We sell hobby toys to large retail chains, which reopen our prices every year.
We need a ready-to-fly radio-controlled quadcopter for indoor beginners, small enough to take off from a palm.

1. Volume: 200,000 a year.
2. Cost aim: USD 6.00 ex works, built and tested, without handset or charging lead.
3. It must fit the 75 x 75 x 26 mm pocket of our retail tray, with its rotors at any angle.
4. Flying mass: 13 g at most.
5. It runs on 3.7 V. Mean draw in ordinary flight is 4.5 W at most, and one charge must last 0.08 h (just under 5 minutes).
6. Our control firmware is kept. It is tuned for rotors rated at 48,000 rpm at full throttle, with 3.7 V at the motor.
7. It charges from our existing USB lead, which contains the charge controller and ends in a two-pin PicoBlade plug of 1.25 mm pitch.
8. It works with our existing four-channel 2.4 GHz handset, out to 50 m.
9. It must survive a 1 m fall onto a hard floor.
10. The user must be able to change a propeller without tools.
11. The pilot must be able to tell nose from tail at a glance, also in a dim room.
12. The maker builds small electronic toys, with its own board line and moulding shop. Its moulds may have two side slides at most. Its assembly benches have soldering irons and hand tools, but nothing for curing glue.

## Design

## What 13 g and a 1 m fall ask for

I aim for 12.5 g. Each rotor then carries 3.1 g in hover. I estimate hover at 32,000 rpm, and thrust grows with speed squared, so 48,000 rpm gives 12.5 × (48/32)² = 28 g, or 7 g (0.07 N) a rotor.

A 1 m fall brings 0.0125 × 9.81 × 1 = 0.12 J. This load, not flight, sizes the structure. The four motors are 5.6 g of the mass, so the feet go directly under them. The arms then have to stop only the middle, about 5 g.

## Choosing the layout

| Question | Taken | Alternative | Why it loses |
|---|---|---|---|
| Airframe | The circuit board itself, 1 mm FR4 | Moulded frame with a board inside | PA6 at a tenth of the stiffness needs 2.2 mm thickness; it adds a mould and still needs the board |
| Board outline | Deck, eight arms and four loops | Full 45 mm square | About 2 g heavier, so 14.5 g, and it blocks the rotors' air |
| Propeller | 30 mm, rotors 35 mm apart | 34 mm at 40 mm | With guards it needs 40 + 34 + 2 × 1.9 = 78 mm, and the tray has 75 mm. Torque also grows with the fifth power: 0.25 × 1.87 = 0.47 mN m, which needs about 4.2 V at 48,000 rpm |
| Drive | Brushed motor, direct | Brushless motor | Six transistors a motor instead of one, against the USD 6.00 aim |
| Cell | On top of the deck | Under it | Cell and pad are 8 mm thick; the board stands 6.8 mm above the floor. Soft feet add at most 3 mm, and the 1.8 mm then left is used up when they give 2 mm in a fall |

The cost aim settles the first and fourth rows. One board replaces frame, wiring loom and screws.

## Four rotors, no gears

The motor is a bought coreless unit, 6 mm across and 12 mm long, with a 0.8 mm shaft. At 48,000 rpm it needs 0.00053 × 5,027 = 2.66 V of back-voltage plus 0.6 A × 1.7 Ω = 1.02 V, together 3.68 V.

| Each rotor axis | Torque |
|---|---|
| Needed in hover (estimate) | 0.11 mN m |
| Needed at full throttle (estimate) | 0.25 mN m |
| Motor, lasting | 0.20 mN m |
| Motor at 0.6 A: 0.53 × (0.6 − 0.05) | 0.29 mN m |
| Motor, all four starting on a full cell | 0.76 mN m |

Full throttle is therefore for bursts. The shaft runs in the motor's two bronze bushes. The starting torque reaches the board through a key 3.55 mm off the axis: 0.76 / 3.55 = 0.21 N.

Diagonal pairs turn the same way, so there are two propeller hands. The bore is 0.76 mm with three flutes, which leave narrow lands to crush on the shaft. A propeller is meant to push on and pull off by hand. The blades stay about 0.6 mm thick at mid-chord over most of their length so that the mould fills. Adjacent discs clear each other by 5 mm.

Bare blades at this speed can hurt someone, so a moulded ring surrounds each propeller. It must stay within 5 / 2 = 2.5 mm of the disc, because the next ring needs the other half. It begins 1.25 mm outside the disc and is 0.65 mm thick, so it ends at 1.9 mm. It wards off touches from the side; from above and below the blades stay open, also to the fingers of a hand from which it takes off. The instructions must say so, but that doesn't settle it: whether such a touch hurts must be tested before release, and if it does, the guard needs closer bars.

## Holding a motor in a 1 mm board

A 1 mm board can't keep a 12 mm can upright, so each motor stands in a moulded holder that is also the foot. It enters its loop from below. Six ledges meet the board's underside, and four bulges snap over the top. A slit lets the two halves close during this. Once the can is between them they can't close again, so the motor locks its own holder. Hooks on two fingers lie over the can's front face.

The guard's cap presses over these fingers and rests on their tops, which also keeps the hooks shut. Four spokes run from it, more than 1 mm below the blades, and rise into the ring. They pass beside the canopy, and the ring passes over its corners.

## Arms and loops

The board is 45.2 mm across. Each loop has a 7.36 mm hole and hangs on two arms 1.7 mm wide. Full thrust on an 18 mm lever gives 0.07 × 18 / (2 × 0.283) = 2 MPa. If the arms alone absorbed the middle's 0.049 J, about 130 mm³ of them would see √(18 × 20,000 × 49 / 130) = 370 MPa. That is close to FR4's bending strength, and a landing on one foot, which loads only two of the eight arms, could double it to 740 MPa and break them. The fall needs a test, also onto one foot. Before that, each holder needs a soft foot, lower than the 26 − 23 = 3 mm that the tray leaves, and the arms need twice their width. At today's width a foot that gives 2 mm still puts 0.049 / 0.002 = 25 N on two arms about 10 mm long, or 25 × 10 / (2 × 0.283) = 440 MPa. Twice the width halves this to 220 MPa if the foot pushes evenly, but a foot that stiffens like a plain spring peaks at twice the force and brings the 440 MPa back. Its form and rubber therefore need a trial. Wider arms need a new board outline: the canopy's front catches hook under the inner ones, and the outer ones nearly meet at the deck.

## Cell and current

The cell is a 0.1 Ah pouch, 17 x 13 x 6.5 mm plus its taped end. It gives 3 A lastingly and 6 A in bursts.

- Full throttle: 4 × 0.6 = 2.4 A.
- All four starting on a full cell: 4.2 / (0.28 + 1.7/4) = 6.0 A. The protection board trips at 8 A.

A slide switch at the tail works a load switch, which carries the motor current. The charging socket sits under the tail and is wired straight to the cell.

## Pieces and processes

| Piece | Material | Process | What it asks of the shape |
|---|---|---|---|
| Frame board | FR4 | Etched, reflowed, routed from a panel | 0.5 mm radius in inside corners |
| Canopy | PA6 | Injection moulded, two slides | 6° draft; vents open straight up |
| Motor holder, 4 | PA6 | Injection moulded, straight pull | No floor below the hooks, so the core can form them |
| Propeller, 4 | PA6 | Injection moulded | One mould for each hand, run in white and in blue |
| Propeller guard, 4 | PA6 | Injection moulded, straight pull | No undercuts; the cap's bore widens downward |
| Cell pad | Double-sided foam | Die cut | Flat outline with rounded corners |

PA6 flows into thin walls more easily than ABS. That allows a 0.65 mm canopy, and it suits the snaps. Motors, cell, switch, socket and electronic parts are bought.

## Leads and aerial

Two 0.4 mm leads leave each motor beside the holder's foot and loop up into eyes next to the board's loop. The motor current runs in the arms' copper. The cell's 0.8 mm leads follow the left flank inside the canopy. The aerial, a quarter-wave wire, follows the right flank, away from them.

## Building and repairing it

1. Reflow the board with its switch, and solder the socket.
2. Push the holders up through the loops, then the motors down into them. Solder eight leads.
3. Crop the socket's pins, stick on the pad and cell, and solder the cell's two leads and the aerial.
4. Clip on the canopy, press on the guards, then press on the propellers, white in front.

No step needs a screw or curing glue. The canopy unclips once propellers and guards are off. Motors and cell are soldered, so replacing them is bench work.

## Check against the brief

The model that follows still lacks the soft feet, wider arms and motor cut-offs; all three hold up its release. The sizes and mass below leave them out; 0.5 g is left for them and for the board's small parts and leads, and the 4.5 W test must be flown with them.

| Need | Verdict |
|---|---|
| 200,000 a year | Processes suit it; line rate to be tested |
| Take-off from a palm | Met in size: the feet span 35 + 2 × 2.6 = 40 mm, and an adult's palm is about 75 mm wide. Fingers near the blades remain an open risk |
| USD 6.00 | Not costed: quotes for motors, cell, board and assembly must be added up before release. Served by the board as frame, brushed motors, one holder for all corners and two propeller moulds for four versions; the guards add a mould and four pieces |
| 75 x 75 x 26 mm | To be checked with the soft feet: 69 x 69 x 23 mm without them, with rotors at any angle |
| 13 g | To be weighed: 12.5 g, of which the guards are 0.7 g. Arms of twice the width add 130 × 0.0019 = 0.25 g, and the 0.25 g then left may be too little for the feet, cut-offs, small parts and leads; the canopy must then lose the excess |
| 4.5 W, 0.08 h | To be tested: 3.7 × 0.1 / 4.5 = 0.082 h, with almost no margin for an aged cell |
| 48,000 rpm rating | Met by the motor's own rating, at 3.68 V. With this propeller, whose torque is an estimate, the speed must be measured at 3.7 V, and the blade angle reduced if it is low; the cell can't hold that with all four at full throttle |
| Charging lead | Met in fit: a PicoBlade socket, two pins at 1.25 mm. The lead's polarity must still be asked, and the board's tracks laid to suit |
| Handset, 50 m | To be tested |
| 1 m fall | Not met: the arms are the weak spot, and by the sum a landing on one foot breaks them; to be tested with soft feet and wider arms, and the guards must stay on |
| Propeller without tools | To be tested: nothing has to be undone, but the press fit must suit fingers that reach into the guard, and still hold in flight |
| Nose from tail | Met: white propellers and blue lamps in front, blue propellers and red lamps behind |
| Slides and benches | Met: two slides on the canopy, none elsewhere |

Trade-offs I accept:

- With all four motors at full throttle the supply loses 2.4 × 0.28 = 0.67 V. Even a full cell then leaves only 4.2 − 0.67 = 3.5 V, so the rotors stay below 48,000 rpm.
- A sudden full throttle from hover, where the motors' back-voltage is 1.8 V, draws (3.7 − 1.8) / 0.705 = 2.7 A and pulls a 3.7 V cell down to 3.7 − 2.7 × 0.28 = 2.9 V, just above the 2.8 V chip supply.

Two more I don't accept, as the first can reset the controller and the second can hurt someone:

- A full-throttle start from rest draws 3.7 / 0.705 = 5.2 A and leaves 3.7 − 5.2 × 0.28 = 2.2 V, but the chips run only down to 2.4 V. The throttle must be ramped from rest; if the kept firmware doesn't do that, which is still to be asked, the chips need a step-up regulator.
- Nothing limits the current of a blocked motor, about 2.1 A, until the pilot shuts the throttle. That is 2.1² × 1.7 = 7.5 W of heat, so each motor needs its own cut-off, on the board because the firmware is kept, and slow enough to let a start pass. A start takes some 0.03 s, while the coil's 0.17 g of copper warms by 7.5 / (0.17 × 0.385) = 115 K a second, so the cut-off must act well within a second. How it tells a blocked motor from a working one at part throttle has still to be worked out.

design.py (build123d, millimetres) builds the pieces and their assembly, and ends with product, the parts list, where each made piece names the folder of its shop programs. Its other words: bodies: what moves as one, the first standing still; joins: how the copies of a body hold; joints: a tree, each at 0 in the pose drawn; holds_by: the pair that keeps a setting, or hand, or load; stops: copies that meet at the end of a range; cables: drawn only; order: each copy with the way it comes from, and how far; show: about six seconds of the product at work; yearly: how many are made in a year; spec: the ratings, loads, sizes and flows of such a product; drives: what moves each axis; balances: it walks, flies, swims or balances.

FILE: design.py
import functools
import math

from build123d import *


# Layout: the nose points to -x, the aircraft's left side to -y
ROTOR_PITCH = 35
ARM = ROTOR_PITCH / 2
BOARD_Z = 6.8
BOARD_T = 1
DECK_Z = BOARD_Z + BOARD_T
CATCH_PLAY = 0.15  # behind a square catch, so that it closes on every piece of a lot
CATCH_Z = BOARD_Z - CATCH_PLAY
ROOT_R = 0.15  # at the root of every catch
# x, y, hand (1 turns anticlockwise from above), angle at which the blades stand
ROTORS = {
    "front left": (-ARM, -ARM, 1, -54),
    "front right": (-ARM, ARM, -1, -52),
    "rear right": (ARM, ARM, 1, -57),
    "rear left": (ARM, -ARM, -1, -52),
}

# Coreless motor 6 x 12; z = 0 is its front face
MOTOR_D, MOTOR_L = 6, 12
MOTOR_Z = 15.5
MOTOR_RPM, MOTOR_AMPS = 48000, 0.6  # with its propeller, at full throttle
MOTOR_OHMS, MOTOR_NM_PER_A, MOTOR_IDLE_AMPS = 1.7, 0.00053, 0.05
CAN_EDGE = 0.2
CAN_WALL, CAN_FRONT = 0.35, 0.4
NOSE_D, NOSE_H = 2.2, 0.3
SHAFT_D, SHAFT_OUT, SHAFT_IN = 0.8, 4, 11.25
SLEEVE_D, SLEEVE_L = 2, 8.2
BUSH_D, BUSH_L, BUSH_PLAY = 1.6, 1.2, 0.04
MAGNET_D, MAGNET_TOP, MAGNET_L = 4, -1.2, 6.6
COIL_D, COIL_BORE, COIL_TOP, COIL_L = 5, 4.3, -1.2, 7.8
FLANGE_T, COMMUTATOR_D, COMMUTATOR_L = 0.7, 1.4, 1.8
CAP_L, CAP_FLOOR, CAP_WALL = 2.6, 0.7, 0.45
BRUSH_T, BRUSH_W, BRUSH_Z, BRUSH_TIP = 0.1, 0.6, -10.1, 0.6
TERMINAL_X, TERMINAL_Y, MOTOR_LEAD_D = 1.9, 0.75, 0.4
LEAD_SAG, LEAD_RISE_Z = 1.3, 4.8  # the leads hang in a loop under the arm

# Propeller; z = 0 is the lower end of its hub
PROP_D = 30
PROP_Z = 16.2
HUB_D, HUB_FOOT_D, HUB_H = 2.8, 2.7, 6.8
# three flutes leave three narrow lands in the bore, which crush on the 0.8 motor shaft; the shaft bottoms in it
HUB_BORE, HUB_FLUTE_D, HUB_LEAD_IN = 0.76, 0.5, 0.2
HUB_BORE_L = MOTOR_Z + SHAFT_OUT - PROP_Z
BLADE_Z = 4.4
BLADE_LAND = 0.3
# radius, width in plan, blade angle, thickness; the blades are 0.6 thick so that they fill
BLADE = [
    (0.5, 2.2, 25, 0.66),
    (2.5, 2.6, 24, 0.66),
    (4.6, 3.2, 22, 0.64),
    (6.7, 3.7, 20, 0.62),
    (8.8, 3.9, 18, 0.62),
    (10.8, 3.8, 17, 0.62),
    (12.5, 3.3, 16, 0.62),
    (13.8, 2.5, 15, 0.6),
    (14.6, 1.6, 15, 0.55),
    (PROP_D / 2, 0.6, 15, 0.4),
]

# Motor holder; z = 0 is the floor
HOLDER_D, HOLDER_H, HOLDER_TAPER = 7.3, 16.7, 0.1
HOLDER_BORE, BORE_DRAFT = MOTOR_D - 0.1, 0.55  # grips the motor's can at the seat and under the hooks
SEAT_Z, SEAT_R = MOTOR_Z - MOTOR_L, 2.3
CUP_Z, CUP_LEAD_IN = 3.1, 0.3
HOOK_R, HOOK_LAND, HOOK_Z = 2.6, 0.3, MOTOR_Z + CATCH_PLAY
FINGER_W = 3.1
FINGER_FLARE = [(FINGER_W / 2, 11.8), (1.85, 10.6), (2.7, 9.6), (4.6, 8.7)]  # half width, height
GAP_W, GAP_H = 2.5, 4  # between the holder's two halves, from the board's underside upward
SLIT_W, SLIT_Z = 1.1, 1.7  # the gap runs on into the stirrup, so that each half stands on two springy legs
STIRRUP_W, STIRRUP_Z, STIRRUP_T = 2.2, 0.6, 1
SHUT_OFF = 3  # lean of the faces at which the mould's halves pass each other
FOOT_R, FOOT_GAP, FOOT_H = 2.6, 2.2, 1.4
# the holder goes in from below, and rigid ledges under the board take thrust and landings
LEDGE_R, LEDGE_LAND, LEDGE_H, FINGER_LEDGE_W, SLIT_LEDGE_W = 4.3, 0.5, 1.8, 2.2, 3
# four bulges snap over the board, and the motor's can then locks them; they are kept low enough to pass the loop
BULGE_ANGLE, BULGE_AT, BULGE_R, BULGE_H = 42, 2.5, 1.6, 2.8
BULGE_Z, WEDGE_PRESS = DECK_Z + CATCH_PLAY, 0.06  # a 45 degree wedge under each bulge takes up the play
KEY_ANGLE, KEY_AT, KEY_D = 180, 3.55, 1

# Propeller guard; z = 0 is the floor. Its cap is pressed over the holder's fingers and rests on their tops
GUARD_CAP_R, GUARD_CAP_Z, GUARD_CAP_T, GUARD_CAP_HOLE = 4.15, 14.6, 0.6, 2.8
GUARD_PRESS, GUARD_LEAD_IN = 0.04, 0.1
GUARD_RING_R, GUARD_RING_T, GUARD_RING_Z, GUARD_RING_H = PROP_D / 2 + 1.25, 0.65, 20, 1.2
GUARD_TAPER = 0.025
GUARD_SPOKE_W = 0.7
# radius and height; the spokes stay under the blades and rise into the ring, which passes over the canopy
GUARD_SPOKE = [(4, 16.5), (16.8, 18.3), (16.8, 20.4), (16, 20.4), (16, 19), (4, 17.2)]

# Frame board; outlines are given for the right half
LOOP_W, LOOP_BORE, LOOP_CORNER, LOOP_ROUND = 10.2, HOLDER_D + 0.06, 3, 4.5
KEYWAY_D = 1.2
STRUT_W = 1.7
BOARD_FILLET, BOARD_CORNER = 0.5, 0.7
DECK_NOSE = -13.6  # the canopy's nose skirt bears on it, which keeps the catches under the board
DECK = [(DECK_NOSE, 0), (-12.8, 3), (-10.8, 6.1), (-9.3, 8), (7, 8), (10.6, 7.2), (13.4, 4.9), (16.1, 4.5), (16.1, 0)]
SIDE_TAB = [(-3.3, 7.5), (-3.3, 11.5), (4.7, 11.5), (4.7, 9.3), (6.5, 7.5)]
WAIST_R = 4
STRUTS = {
    "front outer": [(-ARM, 21.75), (-12.4, 21.75), (-1.5, 10)],
    "front inner": [(-14.6, 14.4), (-9.1, 6.9)],
    "rear outer": [(2.2, 10), (14.2, 20.7)],
    "rear inner": [(11.5, 5.5), (16, 7.1), (19, 13.6)],
}
TOOLING_HOLE, TOOLING_D = (2.8, 10.3), 1.1
# solder eyes for the leads: plus and minus of a front and of a rear motor, of the cell, and the aerial's
FRONT_EYES = [(-14.1, 21.6), (-12.8, 21.6)]
REAR_EYES = [(13.1, 19.8), (12.1, 18.9)]
CELL_EYES = [(9.8, -5.4), (11.8, -3.8)]
AERIAL_EYE = (-11.2, 3.6)
EYE_D, CELL_EYE_D = 0.5, 0.9

# Canopy, in the aircraft's frame
WALL = 0.65
CANOPY_LOW, CANOPY_HIGH = 3, 20
CANOPY_DRAFT = 6
CREASE_R, CREASE_INNER_R = 0.6, 0.25
# plan of the right half at deck height
CANOPY_PLAN = [(-14.3, 0), (-13.6, 3.8), (-11.5, 7.2), (-8, 8.8), (-2, 9), (4, 9), (9, 8.8), (12.8, 7.5), (14.6, 4.3), (14.9, 0)]
# x and height of the ridge
ROOF = [(-15.5, 9.4), (-14.2, 12.4), (-12.3, 14.9), (-9.5, 16.7), (-6, 17.9), (-2, 18.5), (2, 18.4), (6, 17.8), (9.5, 17.1), (12.5, 16.3), (15.8, 15)]
ROOF_CROWN, ROOF_HALF = 1.1, 10
# each vent is a row of x, y and width
VENTS = [
    [(-9.5, 1.4, 0.4), (-7.5, 1.4, 0.9), (-4.3, 1.4, 1.1), (-2, 1.4, 0.4)],
    [(-1.8, 3.2, 0.4), (0.5, 3.9, 0.9), (4.4, 4.7, 0.9), (6.9, 5, 0.4)],
    [(-10.7, 3.2, 0.4), (-9.9, 4.6, 0.8), (-8.6, 5.8, 0.9), (-6, 6.2, 0.9), (-3.8, 6.4, 0.8), (-1.7, 6.5, 0.4)],
    [(12.1, 3.2, 0.4), (12.1, 3.8, 0.6), (11.9, 4.4, 0.6), (11.6, 5, 0.4)],
]
NOSE_VENT = [(-12.6, -2.2, 0.4), (-13, -1, 0.5), (-13, 1, 0.5), (-12.6, 2.2, 0.4)]
VENT_Z = 11.5
# x from, x to, sill, head, radius of the rear upper corner
WINDOWS = [(-1.6, 2.7, 11.5, 17.1, 0.3), (4.7, 7.9, 11.5, 16.4, 1.2), (9.7, 11, 11.4, 15.5, 0.3)]
WINDOW_R = 0.3
# a sunk pane sweeps from the first window down to the nose, and a fine groove follows the crease over it; x and height
PANE = [(-1, 17), (-4.9, 16.4), (-7.1, 15.7), (-9.4, 14.6), (-10.7, 13.3), (-11.2, 11.5)]
BROW = [(-6.5, 16.5, 0.2), (-8.3, 15.9, 0.3), (-10.1, 14.9, 0.3)]
PANE_DEPTH = 0.15
NOSE_Z, TAIL_Z = 6, 9.6
# lower edge from nose to tail: it stands on the front struts and the side tabs, and hooks under both
HEM = [
    (-30, NOSE_Z), (-11.6, NOSE_Z), (-11.4, DECK_Z), (-9.6, DECK_Z), (-9.5, 6.3), (-8.9, 4.9), (-8.5, 4.4), (-7.9, 4.4), (-7.5, 5),
    (-7.2, 8.4), (-6.4, 8.4), (-6.3, 7.3), (-5.7, 6.7), (-4.2, 6.7), (-4.1, DECK_Z), (4.7, DECK_Z), (4.8, 6.3), (5.6, 5.3),
    (6.4, 5.3), (7, 6.6), (10.8, 7.4), (11, TAIL_Z), (30, TAIL_Z),
]
CATCHES = [(-9.8, -8.5), (4.5, 5.8)]  # x from and x to of the gaps over the catches
NOSE_LEAD_R, NOSE_LEAD_IN, NOSE_LEAD_H = 3, 0.5, 1.2  # leads the nose skirt over the board's tip

# Cell 651320 on its foam pad
CELL_T, CELL_W, CELL_L, CELL_X = 6.5, 13, 17, 0.5
CELL_END_L, CELL_END_W, CELL_END_T = 3, 9, 4.4
CELL_LEAD_D = 0.8
CELL_VOLTS, CELL_FULL_VOLTS, CELL_AMPS = 3.7, 4.2, 3
CELL_OHMS = 0.28  # with its protection board, its leads and the load switch
# the pad lifts the pouch over all that stands on the deck, and its tail covers the charging socket's solder joints
PAD_L, PAD_W, PAD_T, PAD_R = CELL_L, 8.4, 1.5, 0.8
PAD_TAIL_L, PAD_TAIL_W = 2.6, 6.4
CELL_Z = DECK_Z + PAD_T

# Slide switch MSK-12C02 on top of the tail, drawn switched on
SWITCH_X = 14.2
SWITCH_L, SWITCH_W, SWITCH_H, SWITCH_WALL = 6.7, 2.7, 1.4, 0.25
SWITCH_TRAVEL = 1.5
KNOB_W, KNOB_H, KNOB_OUT = 1.3, 0.9, 1.5
CARRIAGE_L, SWITCH_PLAY = 3.6, 0.04
SWITCH_PINS, SWITCH_PIN_L, SWITCH_PIN_W = (-2.25, 0.75, 2.25), 0.9, 0.4
LUG_X, LUG_L, LUG_W, LEG_T = 1.1, 0.5, 0.5, 0.15
PEG_PITCH, PEG_D, PEG_L, PEG_HOLE = 3, 0.75, 0.5, 0.85

# Charging socket, Molex PicoBlade 53048-0210 (1.25 mm pitch), under the tail
SOCKET_X, SOCKET_Y = 10.7, 1.9
SOCKET_PITCH, SOCKET_PIN = 1.25, 0.32
SOCKET_TAIL = BOARD_T + 0.5  # cropped after soldering
SOCKET_W, SOCKET_H, SOCKET_BACK, SOCKET_MOUTH, SOCKET_WALL, SOCKET_DEPTH = 4.25, 3.5, 1, 4.5, 0.5, 3.2

ON_BASE = (Align.CENTER, Align.CENTER, Align.MIN)
FROM_TOP = (Align.CENTER, Align.CENTER, Align.MAX)
FROM_CORNER = (Align.MIN, Align.MIN)


def both_sides(half):
    """A closed outline from its right half, which starts and ends on the centre line."""
    return [*half, *[(x, -y) for x, y in half[-2:0:-1]]]


def polar(radius, angle):
    return radius * math.cos(math.radians(angle)), radius * math.sin(math.radians(angle))


def strip_sides(path, widths):
    """The two edges of a strip along a path, mitred at its knees."""
    ways = [(Vector(b) - Vector(a)).normalized() for a, b in zip(path, path[1:])]
    left, right = [], []
    for point, before, after, width in zip(path, [ways[0], *ways], [*ways, ways[-1]], widths):
        way = (before + after).normalized()
        across = Vector(-way.Y, way.X) * (width / 2 / way.dot(after))
        left.append(Vector(point) + across)
        right.append(Vector(point) - across)
    return left, right


def anticlockwise(points):
    points = [tuple(Vector(p))[:2] for p in points]
    turn = sum(a[0] * b[1] - b[0] * a[1] for a, b in zip(points, points[1:] + points[:1]))
    return points if turn > 0 else points[::-1]


def motor_eyes(rotor):
    """Where a motor's plus and minus leads are soldered."""
    x, y, *_ = ROTORS[rotor]
    return [(u, math.copysign(v, y)) for u, v in (FRONT_EYES if x < 0 else REAR_EYES)]


SOCKET_EYES = [(SOCKET_X, SOCKET_Y + side * SOCKET_PITCH / 2) for side in (-1, 1)]
SWITCH_PEGS = [(SWITCH_X, side * PEG_PITCH / 2) for side in (-1, 1)]


# Frame board


@functools.cache
def board_outline():
    with BuildSketch() as plan:
        Polygon(*anticlockwise(both_sides(DECK)), align=None)
        for side in (1, -1):
            Polygon(*anticlockwise([(x, side * y) for x, y in SIDE_TAB]), align=None)
            for path in STRUTS.values():
                left, right = strip_sides([(x, side * y) for x, y in path], [STRUT_W] * len(path))
                Polygon(*anticlockwise(left + right[::-1]), align=None)
        for x, y, *_ in ROTORS.values():
            with BuildSketch(mode=Mode.PRIVATE) as loop:
                with Locations((x, y)):
                    Rectangle(LOOP_W, LOOP_W)
                fillet(loop.vertices().sort_by_distance((0, 0))[:3], LOOP_ROUND)
                fillet(loop.vertices().sort_by_distance((2 * x, 2 * y))[0], LOOP_CORNER)  # the lamp's corner
            add(loop.sketch)
        fillet([v for v in plan.vertices() if abs(abs(v.Y) - SIDE_TAB[1][1]) < 1e-6 and SIDE_TAB[1][0] < v.X < 3], WAIST_R)
        # the router's radius in every inside corner, and round outside corners
        offset(amount=BOARD_FILLET)
        offset(amount=-BOARD_FILLET - BOARD_CORNER)
        offset(amount=BOARD_CORNER)
        for x, y, *_ in ROTORS.values():
            with Locations((x, y)):
                Circle(LOOP_BORE / 2, mode=Mode.SUBTRACT)
                with Locations(polar(KEY_AT, KEY_ANGLE)):
                    Circle(KEYWAY_D / 2, mode=Mode.SUBTRACT)
        with Locations(TOOLING_HOLE, (TOOLING_HOLE[0], -TOOLING_HOLE[1])):
            Circle(TOOLING_D / 2, mode=Mode.SUBTRACT)
    return plan.sketch


def make_frame_board():
    with BuildPart() as board:
        extrude(board_outline(), BOARD_T, dir=(0, 0, 1))
        with Locations(*[eye for rotor in ROTORS for eye in motor_eyes(rotor)], *SOCKET_EYES, AERIAL_EYE):
            Hole(EYE_D / 2)
        with Locations(*CELL_EYES):
            Hole(CELL_EYE_D / 2)
        with Locations(*SWITCH_PEGS):
            Hole(PEG_HOLE / 2)
    return board.part


# Motor holder


def leaning_slab(plane, width, at_z, low, high, reach=HOLDER_D):
    """A slab through the holder, square to the plane, that has this width at one height and widens upward."""
    foot, head = (width / 2 + (z - at_z) * math.tan(math.radians(SHUT_OFF)) for z in (low, high))
    with BuildPart() as slab:
        with BuildSketch(plane):
            Polygon((-foot, low), (foot, low), (head, high), (-head, high), align=None)
        extrude(amount=reach, both=True)
    return slab.part


def stirrup_slab():
    """The wedge between the stirrup's two sides."""
    return leaning_slab(Plane.XZ, STIRRUP_W, 0, 0, HOLDER_H)


def stirrup():
    """The motor's seat with two feet under it; the leads leave beside it."""
    rim, floor_z = HOLDER_D / 2 - 0.15, STIRRUP_Z + STIRRUP_T
    with BuildPart() as bow:
        with BuildSketch(Plane.XZ):
            Polygon((0, 0), (FOOT_R, 0), (FOOT_R + 0.1, FOOT_H), (rim - 0.05, FOOT_H + 1), (rim, SEAT_Z), (0, SEAT_Z), align=None)
        revolve(axis=Axis.Z)
        add(stirrup_slab(), mode=Mode.INTERSECT)
        with BuildSketch(Plane.YZ):
            Polygon((0, floor_z), (FOOT_GAP / 2 + 0.3, floor_z), (SEAT_R - 0.2, FOOT_H + 1.1), (SEAT_R, SEAT_Z), (0, SEAT_Z), align=None)
            Polygon((0, 0), (FOOT_GAP / 2, 0), (FOOT_GAP / 2 - 0.2, STIRRUP_Z), (0, STIRRUP_Z), align=None)
            mirror(about=Plane.YZ)
        extrude(amount=HOLDER_D, both=True, mode=Mode.SUBTRACT)
    return bow.part


def holder_bore(sides):
    """Behind the fingers the bore narrows upward to the hooks; in line with the stirrup it narrows downward to the seat."""
    height = HOOK_Z - CUP_Z
    tight, wide = HOLDER_BORE / 2, HOLDER_BORE / 2 + height * math.tan(math.radians(BORE_DRAFT))
    with BuildPart() as bore:
        with Locations((0, 0, CUP_Z)):
            Cone(*((wide, tight) if sides == "fingers" else (tight, wide)), height, align=ON_BASE)
        add(stirrup_slab(), mode=Mode.SUBTRACT if sides == "fingers" else Mode.INTERSECT)
    return bore.part


def bulges():
    """Their round tops lead them through the loop, which presses the holder's halves together."""
    in_wall, outside = MOTOR_D / 2 + 0.2, BULGE_AT + BULGE_R + 1
    wedge = LOOP_BORE / 2 + WEDGE_PRESS + CATCH_PLAY
    with BuildPart() as lump:
        with BuildSketch(Plane.XZ):
            with Locations((0, BULGE_Z)):
                Ellipse(BULGE_R, BULGE_H)
            split(bisect_by=Plane.YZ)
        revolve(axis=Axis.Z)
    with BuildPart() as four:
        for angle in (BULGE_ANGLE, 180 - BULGE_ANGLE, 180 + BULGE_ANGLE, -BULGE_ANGLE):
            with Locations(Location((*polar(BULGE_AT, angle), 0), angle + 180)):
                add(lump.part)
        with BuildSketch(Plane.XZ):
            Polygon((in_wall, BULGE_Z - (wedge - in_wall)), (wedge, BULGE_Z), (outside, BULGE_Z), (outside, HOLDER_H), (in_wall, HOLDER_H), align=None)
        revolve(axis=Axis.Z, mode=Mode.INTERSECT)
    return four.part


def ledge_slabs(low, high, reach=HOLDER_D):
    """The ledges lie beside the slits and under the fingers, where no bulge stands over them."""
    return leaning_slab(Plane.XZ, SLIT_LEDGE_W, BOARD_Z, low, high, reach) + leaning_slab(Plane.YZ, FINGER_LEDGE_W, BOARD_Z, low, high, reach)


def ledges():
    in_wall = MOTOR_D / 2 + 0.3
    with BuildPart() as brackets:
        with BuildSketch(Plane.XZ):
            Polygon((in_wall, BOARD_Z - LEDGE_H), (LEDGE_R, BOARD_Z - LEDGE_LAND), (LEDGE_R, BOARD_Z), (in_wall, BOARD_Z), align=None)
        revolve(axis=Axis.Z)
        add(ledge_slabs(CUP_Z, DECK_Z), mode=Mode.INTERSECT)
    return brackets.part


def holder_slit(reach=HOLDER_D):
    with BuildPart() as slit:
        add(leaning_slab(Plane.XZ, SLIT_W, SLIT_Z, SLIT_Z, DECK_Z, reach))
        fillet(slit.edges().filter_by(Axis.Y).group_by(Axis.Z)[0], 0.45 * SLIT_W)
        add(leaning_slab(Plane.XZ, GAP_W, BOARD_Z, BOARD_Z, BOARD_Z + GAP_H, reach))
    return slit.part


def finger_gaps():
    (root_y, root_z), top = FINGER_FLARE[0], HOLDER_H + 1
    with BuildPart() as gaps:
        with BuildSketch(Plane.YZ):
            with BuildLine():
                flare = Spline(*FINGER_FLARE)
                Polyline(flare @ 1, (FINGER_FLARE[-1][0], top), (root_y - (top - root_z) * math.tan(math.radians(SHUT_OFF)), top), flare @ 0)
            make_face()
            mirror(about=Plane.YZ)
        extrude(amount=HOLDER_D, both=True)
    return gaps.part


def make_motor_holder():
    outer = HOLDER_D / 2
    with BuildPart() as holder:
        # tube, with the hooks that lie over the motor's front face and their lead-in
        with BuildSketch(Plane.XZ):
            Polygon((HOOK_R, CUP_Z), (outer - CUP_LEAD_IN / 2, CUP_Z), (outer - HOLDER_TAPER / 2, CUP_Z + CUP_LEAD_IN), (outer, BOARD_Z), (outer, BULGE_Z),
                    (outer - HOLDER_TAPER, HOLDER_H - 0.3), (outer - 0.3, HOLDER_H), (MOTOR_D / 2, HOLDER_H), (HOOK_R, HOOK_Z + HOOK_LAND), align=None)
        revolve(axis=Axis.Z)
        add(holder_bore("fingers"), mode=Mode.SUBTRACT)
        add(holder_bore("stirrup"), mode=Mode.SUBTRACT)
        add(stirrup())
        # the board lies between the ledges and the bulges, and a key clocks the holder
        add(ledges())
        add(bulges())
        with Locations((*polar(KEY_AT, KEY_ANGLE), BOARD_Z)):
            Cone(KEY_D / 2, KEY_D / 2 - 0.1, BOARD_T, align=ON_BASE)
        # two halves are left of the tube, each with a finger
        add(finger_gaps(), mode=Mode.SUBTRACT)
        add(holder_slit(), mode=Mode.SUBTRACT)
    return holder.part


# Propellers


def blade_section(radius, width, angle, thickness, hand):
    """A flat-bottomed aerofoil; the leading edge is the high one."""
    slope, land = math.tan(math.radians(angle)), BLADE_LAND / 2

    def at(share, rise):
        return hand * share * width, BLADE_Z + share * width * slope + rise

    with BuildSketch(Plane.YZ.offset(radius)) as section:
        with BuildLine():
            ThreePointArc(at(-0.5, land), at(0, thickness - land), at(0.5, land))
            Polyline(at(0.5, land), at(0.5, -land), at(-0.5, -land), at(-0.5, land))
        make_face()
    return section.sketch


@functools.cache
def propeller(hand):
    with BuildPart() as prop:
        blade = loft([blade_section(*row, hand) for row in BLADE], mode=Mode.PRIVATE)
        with BuildSketch(Plane.XZ):
            with BuildLine():
                dome = CenterArc((0, HUB_H - HUB_D / 2), HUB_D / 2, 0, 90)
                Polyline(dome @ 1, (0, HUB_LEAD_IN), (HUB_BORE / 2, HUB_LEAD_IN), (HUB_BORE / 2 + HUB_LEAD_IN, 0),
                         (HUB_FOOT_D / 2, 0), (HUB_D / 2, BLADE_Z - 1), dome @ 0)
            make_face()
        revolve(axis=Axis.Z)
        with PolarLocations(0, 2):
            add(blade)
        with BuildSketch():
            Circle(HUB_BORE / 2)
            with PolarLocations(HUB_FLUTE_D / 2, 3):
                Circle(HUB_FLUTE_D / 2)
        extrude(amount=HUB_BORE_L, mode=Mode.SUBTRACT)
    return prop.part


def make_propeller_ccw():
    return propeller(1)


def make_propeller_cw():
    return propeller(-1)


def make_propeller_guard():
    def grip(z):
        """The bore's radius, a little under the outside of the holder's fingers."""
        return HOLDER_D / 2 - HOLDER_TAPER * (z - BULGE_Z) / (HOLDER_H - 0.3 - BULGE_Z) - GUARD_PRESS

    cap_top, ring_top = HOLDER_H + GUARD_CAP_T, GUARD_RING_Z + GUARD_RING_H
    ring_outer = GUARD_RING_R + GUARD_RING_T
    with BuildPart() as spoke:
        with BuildSketch(Plane.XZ):
            Polygon(*GUARD_SPOKE, align=None)
        extrude(amount=GUARD_SPOKE_W / 2, both=True)
    with BuildPart() as guard:
        with BuildSketch(Plane.XZ):
            Polygon((grip(GUARD_CAP_Z) + GUARD_LEAD_IN, GUARD_CAP_Z), (GUARD_CAP_R - GUARD_TAPER, GUARD_CAP_Z), (GUARD_CAP_R, HOLDER_H), (GUARD_CAP_R, cap_top),
                    (GUARD_CAP_HOLE, cap_top), (GUARD_CAP_HOLE, HOLDER_H), (grip(HOLDER_H), HOLDER_H),
                    (grip(GUARD_CAP_Z + 2 * GUARD_LEAD_IN), GUARD_CAP_Z + 2 * GUARD_LEAD_IN), align=None)
            Polygon((GUARD_RING_R, GUARD_RING_Z), (ring_outer, GUARD_RING_Z), (ring_outer - GUARD_TAPER, ring_top), (GUARD_RING_R + GUARD_TAPER, ring_top), align=None)
        revolve(axis=Axis.Z)
        with PolarLocations(0, 4):
            add(spoke.part)
    return guard.part


# Canopy


def canopy_plan(z, inset):
    """The flanks' outline at a height."""
    lean = inset + (z - DECK_Z) * math.tan(math.radians(CANOPY_DRAFT))
    ring = [Vector(p) for p in both_sides(CANOPY_PLAN)]
    steps = list(range(len(ring) + 1))
    guide = Edge.make_spline(ring, periodic=True, parameters=steps)
    ways = [guide.tangent_at(p) for p in ring]
    points = [p + Vector(w.Y, -w.X) * lean + Vector(0, 0, z) for p, w in zip(ring, ways)]
    return Face(Wire(Edge.make_spline(points, periodic=True, parameters=steps)))


def roof_sections(inset):
    ridge, sections = Edge.make_spline([Vector(x, 0, z) for x, z in ROOF]), []
    for x, z in ROOF:
        way = ridge.tangent_at(Vector(x, 0, z))
        x, z = x + inset * way.Z, z - inset * way.X
        with BuildSketch(Plane.YZ.offset(x), mode=Mode.PRIVATE) as section:
            with BuildLine():
                arc = ThreePointArc((-ROOF_HALF, z - ROOF_CROWN), (0, z), (ROOF_HALF, z - ROOF_CROWN))
                Polyline(arc @ 1, (ROOF_HALF, 0), (-ROOF_HALF, 0), arc @ 0)
            make_face()
        sections.append(section.sketch)
    return sections


def canopy_flanks(inset):
    with BuildPart() as flanks:
        loft([canopy_plan(CANOPY_LOW - inset, inset), canopy_plan(CANOPY_HIGH, inset)], ruled=True)
    return flanks.part


@functools.cache
def canopy_body(inset):
    """The canopy's outer form, or with the wall as inset the room in it."""
    with BuildPart() as body:
        add(canopy_flanks(inset))
        loft(roof_sections(inset), mode=Mode.INTERSECT)
        fillet(body.faces().sort_by(Axis.Z)[-1].edges(), CREASE_INNER_R if inset else CREASE_R)
    return body.part


def swept_slot(rows):
    """A slot with round ends, through rows of two coordinates and a width."""
    left, right = strip_sides([p[:2] for p in rows], [p[2] for p in rows])
    with BuildSketch(mode=Mode.PRIVATE) as slot:
        with BuildLine():
            there, back = Spline(*left), Spline(*right[::-1])
            TangentArc(left[-1], right[-1], tangent=there % 1)
            TangentArc(right[0], left[0], tangent=back % 1)
        make_face()
    return slot.sketch


@functools.cache
def canopy_vents():
    with BuildPart() as vents:
        with BuildSketch(Plane.XY.offset(VENT_Z)):
            for vent in (*VENTS, *[[(x, -y, w) for x, y, w in vent] for vent in VENTS], NOSE_VENT):
                add(swept_slot(vent))
        extrude(amount=CANOPY_HIGH - VENT_Z, dir=(0, 0, 1))
    return vents.part


@functools.cache
def canopy_panes(reach=15):
    """What is sunk into both flanks ahead of the windows."""
    with BuildPart() as panes:
        with BuildSketch(Plane.XZ):
            with BuildLine():
                Spline(*PANE)
                Polyline(PANE[-1], (PANE[0][0], PANE[-1][1]), PANE[0])
            make_face()
            add(swept_slot(BROW))
        extrude(amount=reach, both=True)
        add(canopy_flanks(PANE_DEPTH), mode=Mode.SUBTRACT)
    return panes.part


def nose_lead_in():
    with BuildPart() as lead:
        with Locations((DECK_NOSE + NOSE_LEAD_R, 0, NOSE_Z)):
            Cone(NOSE_LEAD_R + NOSE_LEAD_IN, NOSE_LEAD_R, NOSE_LEAD_H, align=ON_BASE)
    return lead.part


@functools.cache
def canopy_side_cuts(reach=15):
    """The windows, and the gaps in which the board lies over the catches."""
    with BuildPart() as cuts:
        with BuildSketch(Plane.XZ):
            for x0, x1, sill, head, corner in WINDOWS:
                with BuildSketch(mode=Mode.PRIVATE) as window:
                    with Locations((x0, sill)):
                        Rectangle(x1 - x0, head - sill, align=FROM_CORNER)
                    fillet(window.vertices().sort_by_distance((x1, head))[1:], WINDOW_R)
                    fillet(window.vertices().sort_by_distance((x1, head))[0], corner)
                add(window.sketch)
            for x0, x1 in CATCHES:
                with BuildSketch(mode=Mode.PRIVATE) as gap:
                    with Locations((x0, CATCH_Z)):
                        Rectangle(x1 - x0, DECK_Z - CATCH_Z, align=FROM_CORNER)
                    fillet(gap.vertices().group_by(Axis.X)[-1], ROOT_R)
                add(gap.sketch)
        extrude(amount=reach, both=True)
    return cuts.part


@functools.cache
def under_hem(reach=15):
    with BuildPart() as below:
        with BuildSketch(Plane.XZ):
            Polygon(*anticlockwise([*HEM, (HEM[-1][0], -reach), (HEM[0][0], -reach)]), align=None)
        extrude(amount=reach, both=True)
    return below.part


def make_canopy():
    with BuildPart() as canopy:
        add(canopy_body(0))
        add(canopy_body(WALL), mode=Mode.SUBTRACT)
        add(under_hem(), mode=Mode.SUBTRACT)
        add(nose_lead_in(), mode=Mode.SUBTRACT)
        add(canopy_side_cuts(), mode=Mode.SUBTRACT)
        add(canopy_panes(), mode=Mode.SUBTRACT)
        add(canopy_vents(), mode=Mode.SUBTRACT)
    return canopy.part


def pad_corners():
    front, step, end = -PAD_L / 2, PAD_L / 2, PAD_L / 2 + PAD_TAIL_L
    half = [(front, PAD_W / 2), (step - 1, PAD_W / 2), (step, PAD_TAIL_W / 2), (end, PAD_TAIL_W / 2)]
    return anticlockwise(half + [(x, -y) for x, y in half[::-1]])


def make_cell_pad():
    with BuildPart() as pad:
        with BuildSketch() as plan:
            Polygon(*pad_corners(), align=None)
            fillet(plan.vertices(), PAD_R)
        extrude(amount=PAD_T)
    return pad.part


# Bought: the motor


def make_motor_can():
    with BuildPart() as can:
        Cylinder(MOTOR_D / 2, MOTOR_L, align=FROM_TOP)
        fillet(can.edges().group_by(Axis.Z)[-1], CAN_EDGE)
        Cylinder(NOSE_D / 2, NOSE_H, align=ON_BASE)
        with Locations((0, 0, -CAN_FRONT)):
            Cylinder(MOTOR_D / 2 - CAN_WALL, MOTOR_L, align=FROM_TOP, mode=Mode.SUBTRACT)
        Cylinder(SLEEVE_D / 2, SLEEVE_L, align=FROM_TOP)  # carries the magnet and both bushes
        Hole(BUSH_D / 2)
    return can.part


def make_motor_magnet():
    with BuildPart() as magnet:
        with Locations((0, 0, MAGNET_TOP)):
            Cylinder(MAGNET_D / 2, MAGNET_L, align=FROM_TOP)
            Hole(SLEEVE_D / 2)
    return magnet.part


def make_motor_bush():
    with BuildPart() as bush:
        Cylinder(BUSH_D / 2, BUSH_L, align=ON_BASE)
        Hole((SHAFT_D + BUSH_PLAY) / 2)
    return bush.part


def make_motor_end_cap():
    radius = MOTOR_D / 2 - CAN_WALL
    with BuildPart() as cap:
        with Locations((0, 0, -MOTOR_L)):
            Cylinder(radius, CAP_L, align=ON_BASE)
        with Locations((0, 0, CAP_FLOOR - MOTOR_L)):
            Cylinder(radius - CAP_WALL, CAP_L, align=ON_BASE, mode=Mode.SUBTRACT)
    return cap.part


def make_motor_brush():
    """A spring strip that lies on the commutator, and its terminal post."""
    floor_z = CAP_FLOOR - MOTOR_L
    with BuildPart() as brush:
        with BuildSketch(Plane.XZ.offset(-COMMUTATOR_D / 2)):
            Polygon((TERMINAL_X - BRUSH_W, floor_z), (TERMINAL_X, floor_z), (TERMINAL_X, BRUSH_Z + BRUSH_W / 2), (-BRUSH_TIP, BRUSH_Z + BRUSH_W / 2),
                    (-BRUSH_TIP, BRUSH_Z - BRUSH_W / 2), (TERMINAL_X - BRUSH_W, BRUSH_Z - BRUSH_W / 2), align=None)
        extrude(amount=-BRUSH_T)
    return brush.part


def make_motor_shaft():
    with BuildPart() as shaft:
        with Locations((0, 0, SHAFT_OUT)):
            Cylinder(SHAFT_D / 2, SHAFT_OUT + SHAFT_IN, align=FROM_TOP)
        chamfer(shaft.edges().filter_by(GeomType.CIRCLE), 0.1)
    return shaft.part


def make_motor_coil():
    with BuildPart() as coil:
        with Locations((0, 0, COIL_TOP)):
            Cylinder(COIL_D / 2, COIL_L, align=FROM_TOP)
            Hole(COIL_BORE / 2)
    return coil.part


def make_motor_commutator():
    with BuildPart() as commutator:
        with Locations((0, 0, COIL_TOP - COIL_L)):
            Cylinder(COIL_BORE / 2, FLANGE_T, align=ON_BASE)  # carries the coil
            Cylinder(COMMUTATOR_D / 2, COMMUTATOR_L, align=FROM_TOP)
        Hole(SHAFT_D / 2, MOTOR_L)
    return commutator.part


# Bought: cell, switch and socket


def make_cell_pouch():
    with BuildPart() as pouch:
        Box(CELL_L, CELL_W, CELL_T, align=ON_BASE)
        fillet(pouch.edges().filter_by(Axis.X), 0.3 * CELL_T)
        fillet(pouch.faces().sort_by(Axis.X)[-1].edges(), 0.12 * CELL_T)
    return pouch.part


def make_cell_taped_end():
    with BuildPart() as end:
        with Locations((-(CELL_L + CELL_END_L) / 2, 0, CELL_T / 2)):
            Box(CELL_END_L, CELL_END_W, CELL_END_T)
        fillet(end.faces().sort_by(Axis.X)[0].edges(), 0.8)
    return end.part


def make_switch_body():
    with BuildPart() as body:
        Box(SWITCH_W, SWITCH_L, SWITCH_H, align=ON_BASE)
        with Locations((0, 0, SWITCH_H / 2)):
            Box(SWITCH_W - 2 * SWITCH_WALL, CARRIAGE_L + SWITCH_TRAVEL, KNOB_H + 2 * SWITCH_PLAY, mode=Mode.SUBTRACT)
        with Locations((SWITCH_W / 2, 0, SWITCH_H / 2)):
            Box(SWITCH_W, KNOB_W + SWITCH_TRAVEL + 2 * SWITCH_PLAY, KNOB_H + 2 * SWITCH_PLAY, mode=Mode.SUBTRACT)
        with Locations(*[(-(SWITCH_W + SWITCH_PIN_L) / 2, y) for y in SWITCH_PINS]):
            Box(SWITCH_PIN_L, SWITCH_PIN_W, LEG_T, align=ON_BASE)
        with GridLocations(2 * LUG_X, SWITCH_L + LUG_L, 2, 2):
            Box(LUG_W, LUG_L, LEG_T, align=ON_BASE)
        with GridLocations(0, PEG_PITCH, 1, 2):
            Cylinder(PEG_D / 2, PEG_L, align=FROM_TOP)
    return body.part


def make_switch_slider():
    with BuildPart() as slider:
        with Locations((0, 0, SWITCH_H / 2)):
            Box(SWITCH_W - 2 * (SWITCH_WALL + SWITCH_PLAY), CARRIAGE_L, KNOB_H)
            Box(SWITCH_W / 2 + KNOB_OUT, KNOB_W, KNOB_H, align=(Align.MIN, Align.CENTER, Align.CENTER))
        fillet(slider.edges().filter_by(Axis.Z).group_by(Axis.X)[-1], 0.2)
    return slider.part


def make_charging_socket():
    """Its seat on the board is z = 0; the mouth faces +x."""
    from_mouth = (Align.MAX, Align.CENTER, Align.CENTER)
    with BuildPart() as socket:
        with Locations((SOCKET_MOUTH, 0, -SOCKET_H / 2)):
            Box(SOCKET_MOUTH + SOCKET_BACK, SOCKET_W, SOCKET_H, align=from_mouth)
            Box(SOCKET_DEPTH, SOCKET_W - 2 * SOCKET_WALL, SOCKET_H - 2 * SOCKET_WALL, align=from_mouth, mode=Mode.SUBTRACT)
        with Locations((SOCKET_MOUTH, 0, -SOCKET_H)):
            Box(SOCKET_DEPTH, SOCKET_W / 2, 3 * SOCKET_WALL, align=from_mouth, mode=Mode.SUBTRACT)  # keyway for the plug
        for y in (-SOCKET_PITCH / 2, SOCKET_PITCH / 2):
            with Locations((0, y, 0)):
                Box(SOCKET_PIN, SOCKET_PIN, SOCKET_TAIL, align=ON_BASE)
            with Locations((SOCKET_MOUTH - 1, y, -SOCKET_H / 2)):
                Box(SOCKET_DEPTH, SOCKET_PIN, SOCKET_PIN, align=from_mouth)
    return socket.part


# Places and leads


def motor_place(rotor, z=0):
    """Each motor's terminals face the middle of the aircraft."""
    x, y, *_ = ROTORS[rotor]
    return Location((x, y, MOTOR_Z + z), (0, 0, 0 if x < 0 else 180))


def propeller_place(rotor):
    x, y, _, angle = ROTORS[rotor]
    return Location((x, y, PROP_Z), (0, 0, angle))


def cable(d, finish, *points):
    return {"d": d, "finish": finish, "through": [["airframe", list(at), list(way)] for at, way in points]}


def motor_leads(rotor):
    """From the end cap, out beside the stirrup, and in a slack loop up into their eyes."""
    x, y, hand, _ = ROTORS[rotor]
    colours = ("white pvc", "black pvc") if hand > 0 else ("red pvc", "blue pvc")
    leads = []
    for colour, side, eye in zip(colours, (1, -1), motor_eyes(rotor)):
        start, under_eye = Vector(x - TERMINAL_X * x / ARM, y + side * TERMINAL_Y * y / ARM, SEAT_Z), Vector(*eye, SEAT_Z)
        low = (start + under_eye) / 2 - Vector(0, 0, LEAD_SAG)
        leads.append(cable(MOTOR_LEAD_D, colour, (start, (0, 0, -1)), (low, (under_eye - start).normalized()), ((*eye, LEAD_RISE_Z), (0, 0, 1)), ((*eye, BOARD_Z), (0, 0, 1))))
    return leads


def cell_lead(finish, z, eye):
    """From the taped end along the left flank, behind the windows, and down into the board."""
    front, rear, flank = CELL_X - CELL_L / 2, CELL_X + CELL_L / 2, -(CELL_W + CELL_LEAD_D) / 2 - 0.1
    bend = -flank - CELL_END_W / 2
    return cable(CELL_LEAD_D, finish, ((front - bend + 0.2, -CELL_END_W / 2, z), (0, -1, 0)), ((front + 0.2, flank, z), (1, 0, 0)),
                 ((rear - 2.8, flank, z), (1, 0, 0)), ((rear + 0.3, flank + 0.3, z - 1.2), (1, 0.5, -1.1)), ((*eye, DECK_Z), (0, 0, -1)))


if __name__ == "__main__":
    holder, guard, can, magnet, bush, end_cap = make_motor_holder(), make_propeller_guard(), make_motor_can(), make_motor_magnet(), make_motor_bush(), make_motor_end_cap()
    brush, shaft, coil, commutator = make_motor_brush(), make_motor_shaft(), make_motor_coil(), make_motor_commutator()
    assembly = Compound(children=[
        Location((0, 0, BOARD_Z)) * make_frame_board(),  # Frame board-1
        Location() * make_canopy(),  # Canopy-1
        *[Location((x, y, 0)) * holder for x, y, *_ in ROTORS.values()],  # Motor holder
        *[Location((x, y, 0)) * guard for x, y, *_ in ROTORS.values()],  # Propeller guard
        *[motor_place(r) * can for r in ROTORS],  # Motor can
        *[motor_place(r) * magnet for r in ROTORS],  # Motor magnet
        *[motor_place(r, z) * bush for r in ROTORS for z in (NOSE_H - BUSH_L, -SLEEVE_L)],  # Motor bush
        *[motor_place(r) * end_cap for r in ROTORS],  # Motor end cap
        *[motor_place(r) * Pos(0, y) * brush for r in ROTORS for y in (0, -COMMUTATOR_D - BRUSH_T)],  # Motor brush
        *[motor_place(r) * shaft for r in ROTORS],  # Motor shaft
        *[motor_place(r) * coil for r in ROTORS],  # Motor coil
        *[motor_place(r) * commutator for r in ROTORS],  # Motor commutator
        propeller_place("front left") * make_propeller_ccw(),  # Front propeller CCW-1
        propeller_place("front right") * make_propeller_cw(),  # Front propeller CW-1
        propeller_place("rear right") * make_propeller_ccw(),  # Rear propeller CCW-1
        propeller_place("rear left") * make_propeller_cw(),  # Rear propeller CW-1
        Location((CELL_X, 0, DECK_Z)) * make_cell_pad(),  # Cell pad-1
        Location((CELL_X, 0, CELL_Z)) * make_cell_pouch(),  # Cell-1
        Location((CELL_X, 0, CELL_Z)) * make_cell_taped_end(),  # Cell taped end-1
        Location((SWITCH_X, 0, DECK_Z)) * make_switch_body(),  # Power switch-1
        Location((SWITCH_X, SWITCH_TRAVEL / 2, DECK_Z)) * make_switch_slider(),  # Switch slider-1
        Location((SOCKET_X, SOCKET_Y, BOARD_Z)) * make_charging_socket(),  # Charging socket-1
    ])

BLUE = "#2b3488 plastic"
MOTOR = f"brushed coreless motor 0612, {MOTOR_D} x {MOTOR_L} mm, {SHAFT_D} mm shaft, {CELL_VOLTS} V, {MOTOR_AMPS} A, {MOTOR_RPM} rpm under load, winding {MOTOR_OHMS} ohm"
CELL = f"lithium polymer pouch cell 651320, {CELL_VOLTS} V, 0.1 Ah, 30 C, 60 C in bursts, with leads and a protection board that trips at 8 A"
# the most that the cell can be asked for: all four motors at a standstill and at full throttle, on a full cell
PEAK_AMPS = CELL_FULL_VOLTS / (CELL_OHMS + MOTOR_OHMS / len(ROTORS))
PEAK_TORQUE = round(MOTOR_NM_PER_A * (PEAK_AMPS / len(ROTORS) - MOTOR_IDLE_AMPS), 5)
SWITCH = "slide switch SPDT MSK-12C02, 1.5 mm travel, with detent"
NUMBERS = dict(zip(ROTORS, (1, 2, 3, 4)))
PROPELLERS = dict(zip(ROTORS, ("Front propeller CCW-1", "Front propeller CW-1", "Rear propeller CCW-1", "Rear propeller CW-1")))


def motor_rotor(n):
    return [f"Motor {part}-{n}" for part in ("shaft", "coil", "commutator")]


def motor_stator(n):
    return [f"Motor {part}-{n}" for part in ("can", "magnet", "end cap")] + [f"Motor {part}-{k}" for part in ("bush", "brush") for k in (2 * n - 1, 2 * n)]


def spin(turns):
    """All rotors at so many turns from the start, each by its hand."""
    return {f"{r} rotor": 360 * hand * n for (r, (_, _, hand, _)), n in zip(ROTORS.items(), turns)}


product = {
    "name": "Nano RC quadcopter",
    "yearly": 200000,
    "pieces": {
        "Frame board": {"folder": "frame_board", "material": "FR4", "finish": "black plastic"},
        "Canopy": {"folder": "canopy", "material": "PA6", "finish": BLUE},  # ABS is usual, but fills no wall under 0.9
        "Motor holder": {"folder": "motor_holder", "material": "PA6", "finish": BLUE},
        "Propeller guard": {"folder": "propeller_guard", "material": "PA6", "finish": BLUE},
        "Front propeller CCW": {"folder": "propeller_ccw", "material": "PA6", "finish": "white plastic"},
        "Front propeller CW": {"folder": "propeller_cw", "material": "PA6", "finish": "white plastic"},
        "Rear propeller CCW": {"folder": "propeller_ccw", "material": "PA6", "finish": BLUE},
        "Rear propeller CW": {"folder": "propeller_cw", "material": "PA6", "finish": BLUE},
        "Cell pad": {"folder": "cell_pad", "material": "foam", "finish": "black foam"},
        "Motor can": {"bought": MOTOR, "material": "steel, nickel plated", "finish": "nickel", "grams": 0.62},
        "Motor magnet": {"bought": MOTOR, "material": "neodymium", "finish": "nickel", "grams": 0.45},
        "Motor bush": {"bought": MOTOR, "material": "sintered bronze", "finish": "bronze", "grams": 0.012},
        "Motor end cap": {"bought": MOTOR, "material": "PBT", "finish": "white plastic", "grams": 0.04},
        "Motor brush": {"bought": MOTOR, "material": "silver alloy", "finish": "brass", "grams": 0.002},
        "Motor shaft": {"bought": MOTOR, "material": "stainless steel, hardened", "finish": "steel", "grams": 0.06},
        "Motor coil": {"bought": MOTOR, "material": "copper", "finish": "copper", "grams": 0.17},
        "Motor commutator": {"bought": MOTOR, "material": "silver alloy on PBT", "finish": "brass", "grams": 0.02},
        "Cell": {"bought": CELL, "material": "foil pouch, lithium polymer", "finish": "#4a4c50 foil", "grams": 2.6},
        "Cell taped end": {"bought": CELL, "material": "circuit board under polyimide tape", "finish": "yellow tape", "grams": 0.25},
        "Power switch": {"bought": SWITCH, "material": "steel, tin plated", "finish": "nickel", "grams": 0.07},
        "Switch slider": {"bought": SWITCH, "material": "PA6", "finish": "white plastic", "grams": 0.01},
        "Charging socket": {"bought": "socket Molex PicoBlade 53048-0210, 2 pins, 1.25 mm", "material": "PA6", "finish": "white plastic", "grams": 0.08},
    },
    "bodies": {
        "airframe": ["Frame board-1"],
        **{f"{r} propeller": [*motor_rotor(n), PROPELLERS[r]] for r, n in NUMBERS.items()},
        "slider": ["Switch slider-1"],
    },
    "joins": [
        *[[f"Motor holder-{n}", "Frame board-1", "snap"] for n in NUMBERS.values()],
        *[[f"Motor can-{n}", f"Motor holder-{n}", "snap"] for n in NUMBERS.values()],
        *[[f"Propeller guard-{n}", f"Motor holder-{n}", "press"] for n in NUMBERS.values()],
        *[[PROPELLERS[r], f"Motor shaft-{n}", "press"] for r, n in NUMBERS.items()],
        ["Power switch-1", "Frame board-1", "solder"],
        ["Charging socket-1", "Frame board-1", "solder"],
        ["Cell pad-1", "Frame board-1", "glue"],
        ["Cell-1", "Cell pad-1", "glue"],
        ["Cell taped end-1", "Cell-1", "glue"],  # by its own adhesive tape, as the cell is bought
        ["Canopy-1", "Frame board-1", "snap"],
    ],
    "joints": [
        *[{"name": f"{r} rotor", "type": "hinge", "on": "airframe", "moves": f"{r} propeller", "at": [x, y, MOTOR_Z], "axis": [0, 0, 1]}
          for r, (x, y, *_) in ROTORS.items()],
        {"name": "power switch", "type": "slide", "on": "airframe", "moves": "slider", "at": [SWITCH_X, 0, DECK_Z + SWITCH_H / 2], "axis": [0, -1, 0],
         "range": [0, SWITCH_TRAVEL], "holds_by": ["Switch slider-1", "Power switch-1"]},  # its detent is inside the bought switch
    ],
    "stops": [{"joint": "power switch", "at": end, "between": ["Switch slider-1", "Power switch-1"]} for end in (0, SWITCH_TRAVEL)],
    "drives": [{"joint": f"{r} rotor", "by": [f"Motor can-{n}", f"Motor shaft-{n}"], "rated": 0.0002, "peak": PEAK_TORQUE, "speed": MOTOR_RPM * 6}
               for r, n in NUMBERS.items()],
    "balances": True,
    # Rails
    #   VBAT  3.7 V: the cell, by its red and black lead to BT1. Hover takes 1 A and full throttle 2.5 A, of the cell's lasting 3 A.
    #         A punch from hover takes 3.4 A and a start at full throttle 6 A (PEAK_AMPS), each for some 30 ms, and a blocked propeller
    #         3.4 A until the throttle is shut: all within the cell's 6 A in bursts, and under its protection board's 8 A.
    #         The charging socket J1 lies straight on it, and the charge controller is taken to be in the USB lead, which isn't drawn
    #   VM    3.7 V, the same currents: VBAT through the load switch Q5 (12 A), which the slide switch SW1 works; it feeds motors, lamps and regulator.
    #         A punch lets it sag to 2.9 V, just over the regulator's need; from rest the throttle is ramped, and the chips run down to 2.4 V
    #   +2V8  2.8 V, 40 mA: regulator U4, for the controller U1, the gyroscope and accelerometer U2 (I2C) and the radio U3 (SPI)
    # Loads
    #   motors M1 to M4, 0.6 A each running and 2.1 A stalled: low-side drivers Q1 to Q4 (5.7 A) with freewheel diodes,
    #   copper on both faces of the outer struts, then two soldered leads each
    #   lamps D5 to D8, blue in front and red behind: driver Q6; aerial W1: a quarter-wave wire inside the right flank
    #   no brakes or encoders; the slide switch cuts all drives, gate pull-downs keep them off in reset, and the cell's own board cuts a short
    #   the controller's firmware and the handset are not part of this design
    "cables": [
        *[lead for r in ROTORS for lead in motor_leads(r)],
        cell_lead("red pvc", 12.2, CELL_EYES[0]),
        cell_lead("black pvc", 13.3, CELL_EYES[1]),
        cable(0.5, "grey pvc", ((*AERIAL_EYE, DECK_Z), (0, 0, 1)), ((-10.2, 5.6, 10.2), (0.6, 0.7, 0.1)), ((-6.5, 7.3, 10.4), (1, 0, 0)),
              ((8, 7.3, 10.4), (1, 0, 0)), ((12.4, 4, 10.4), (0.3, -1, 0)), ((12.8, 1.2, 10.4), (0, -1, 0))),
    ],
    # the switch is reflowed with the board's other parts; leads and aerial are soldered before the canopy goes on, and have no step
    "order": [
        {"put": ["Frame board-1"]},
        {"put": ["Power switch-1", "Switch slider-1"], "from": [0, 0, 1], "travel": 5},
        {"put": ["Charging socket-1"], "from": [0, 0, -1], "travel": 5},
        {"put": [f"Motor holder-{n}" for n in NUMBERS.values()], "from": [0, 0, -1], "travel": 12},
        *[{"put": [*motor_stator(n), *motor_rotor(n)], "from": [0, 0, 1], "travel": 15} for n in NUMBERS.values()],
        {"put": ["Cell pad-1"], "from": [0, 0, 1], "travel": 15},
        {"put": ["Cell-1", "Cell taped end-1"], "from": [0, 0, 1], "travel": 15},
        {"put": ["Canopy-1"], "from": [0, 0, 1], "travel": 18},
        {"put": [f"Propeller guard-{n}" for n in NUMBERS.values()], "from": [0, 0, 1], "travel": 8},
        {"put": list(PROPELLERS.values()), "from": [0, 0, 1], "travel": 6},
    ],
    "show": [
        {"move": {"power switch": SWITCH_TRAVEL}, "seconds": 0.4},
        {"move": {"power switch": 0}, "seconds": 0.4},
        {"light": True, "seconds": 0.4},
        {"move": spin((1, 1, 1, 1)), "seconds": 1, "steady": True},
        {"move": spin((5, 5, 5, 5)), "seconds": 1.6, "steady": True},
        {"move": spin((7, 7, 9, 9)), "seconds": 1.2, "steady": True},
        {"move": spin((11, 9, 13, 11)), "seconds": 1.2, "steady": True},
    ],
    "spec": {"size": [None, None, 23], "grams": 12.5, "volts": CELL_VOLTS, "watts": 4.5, "run_hours": 0.08, "rpm": MOTOR_RPM, "drop_mm": 1000},
}
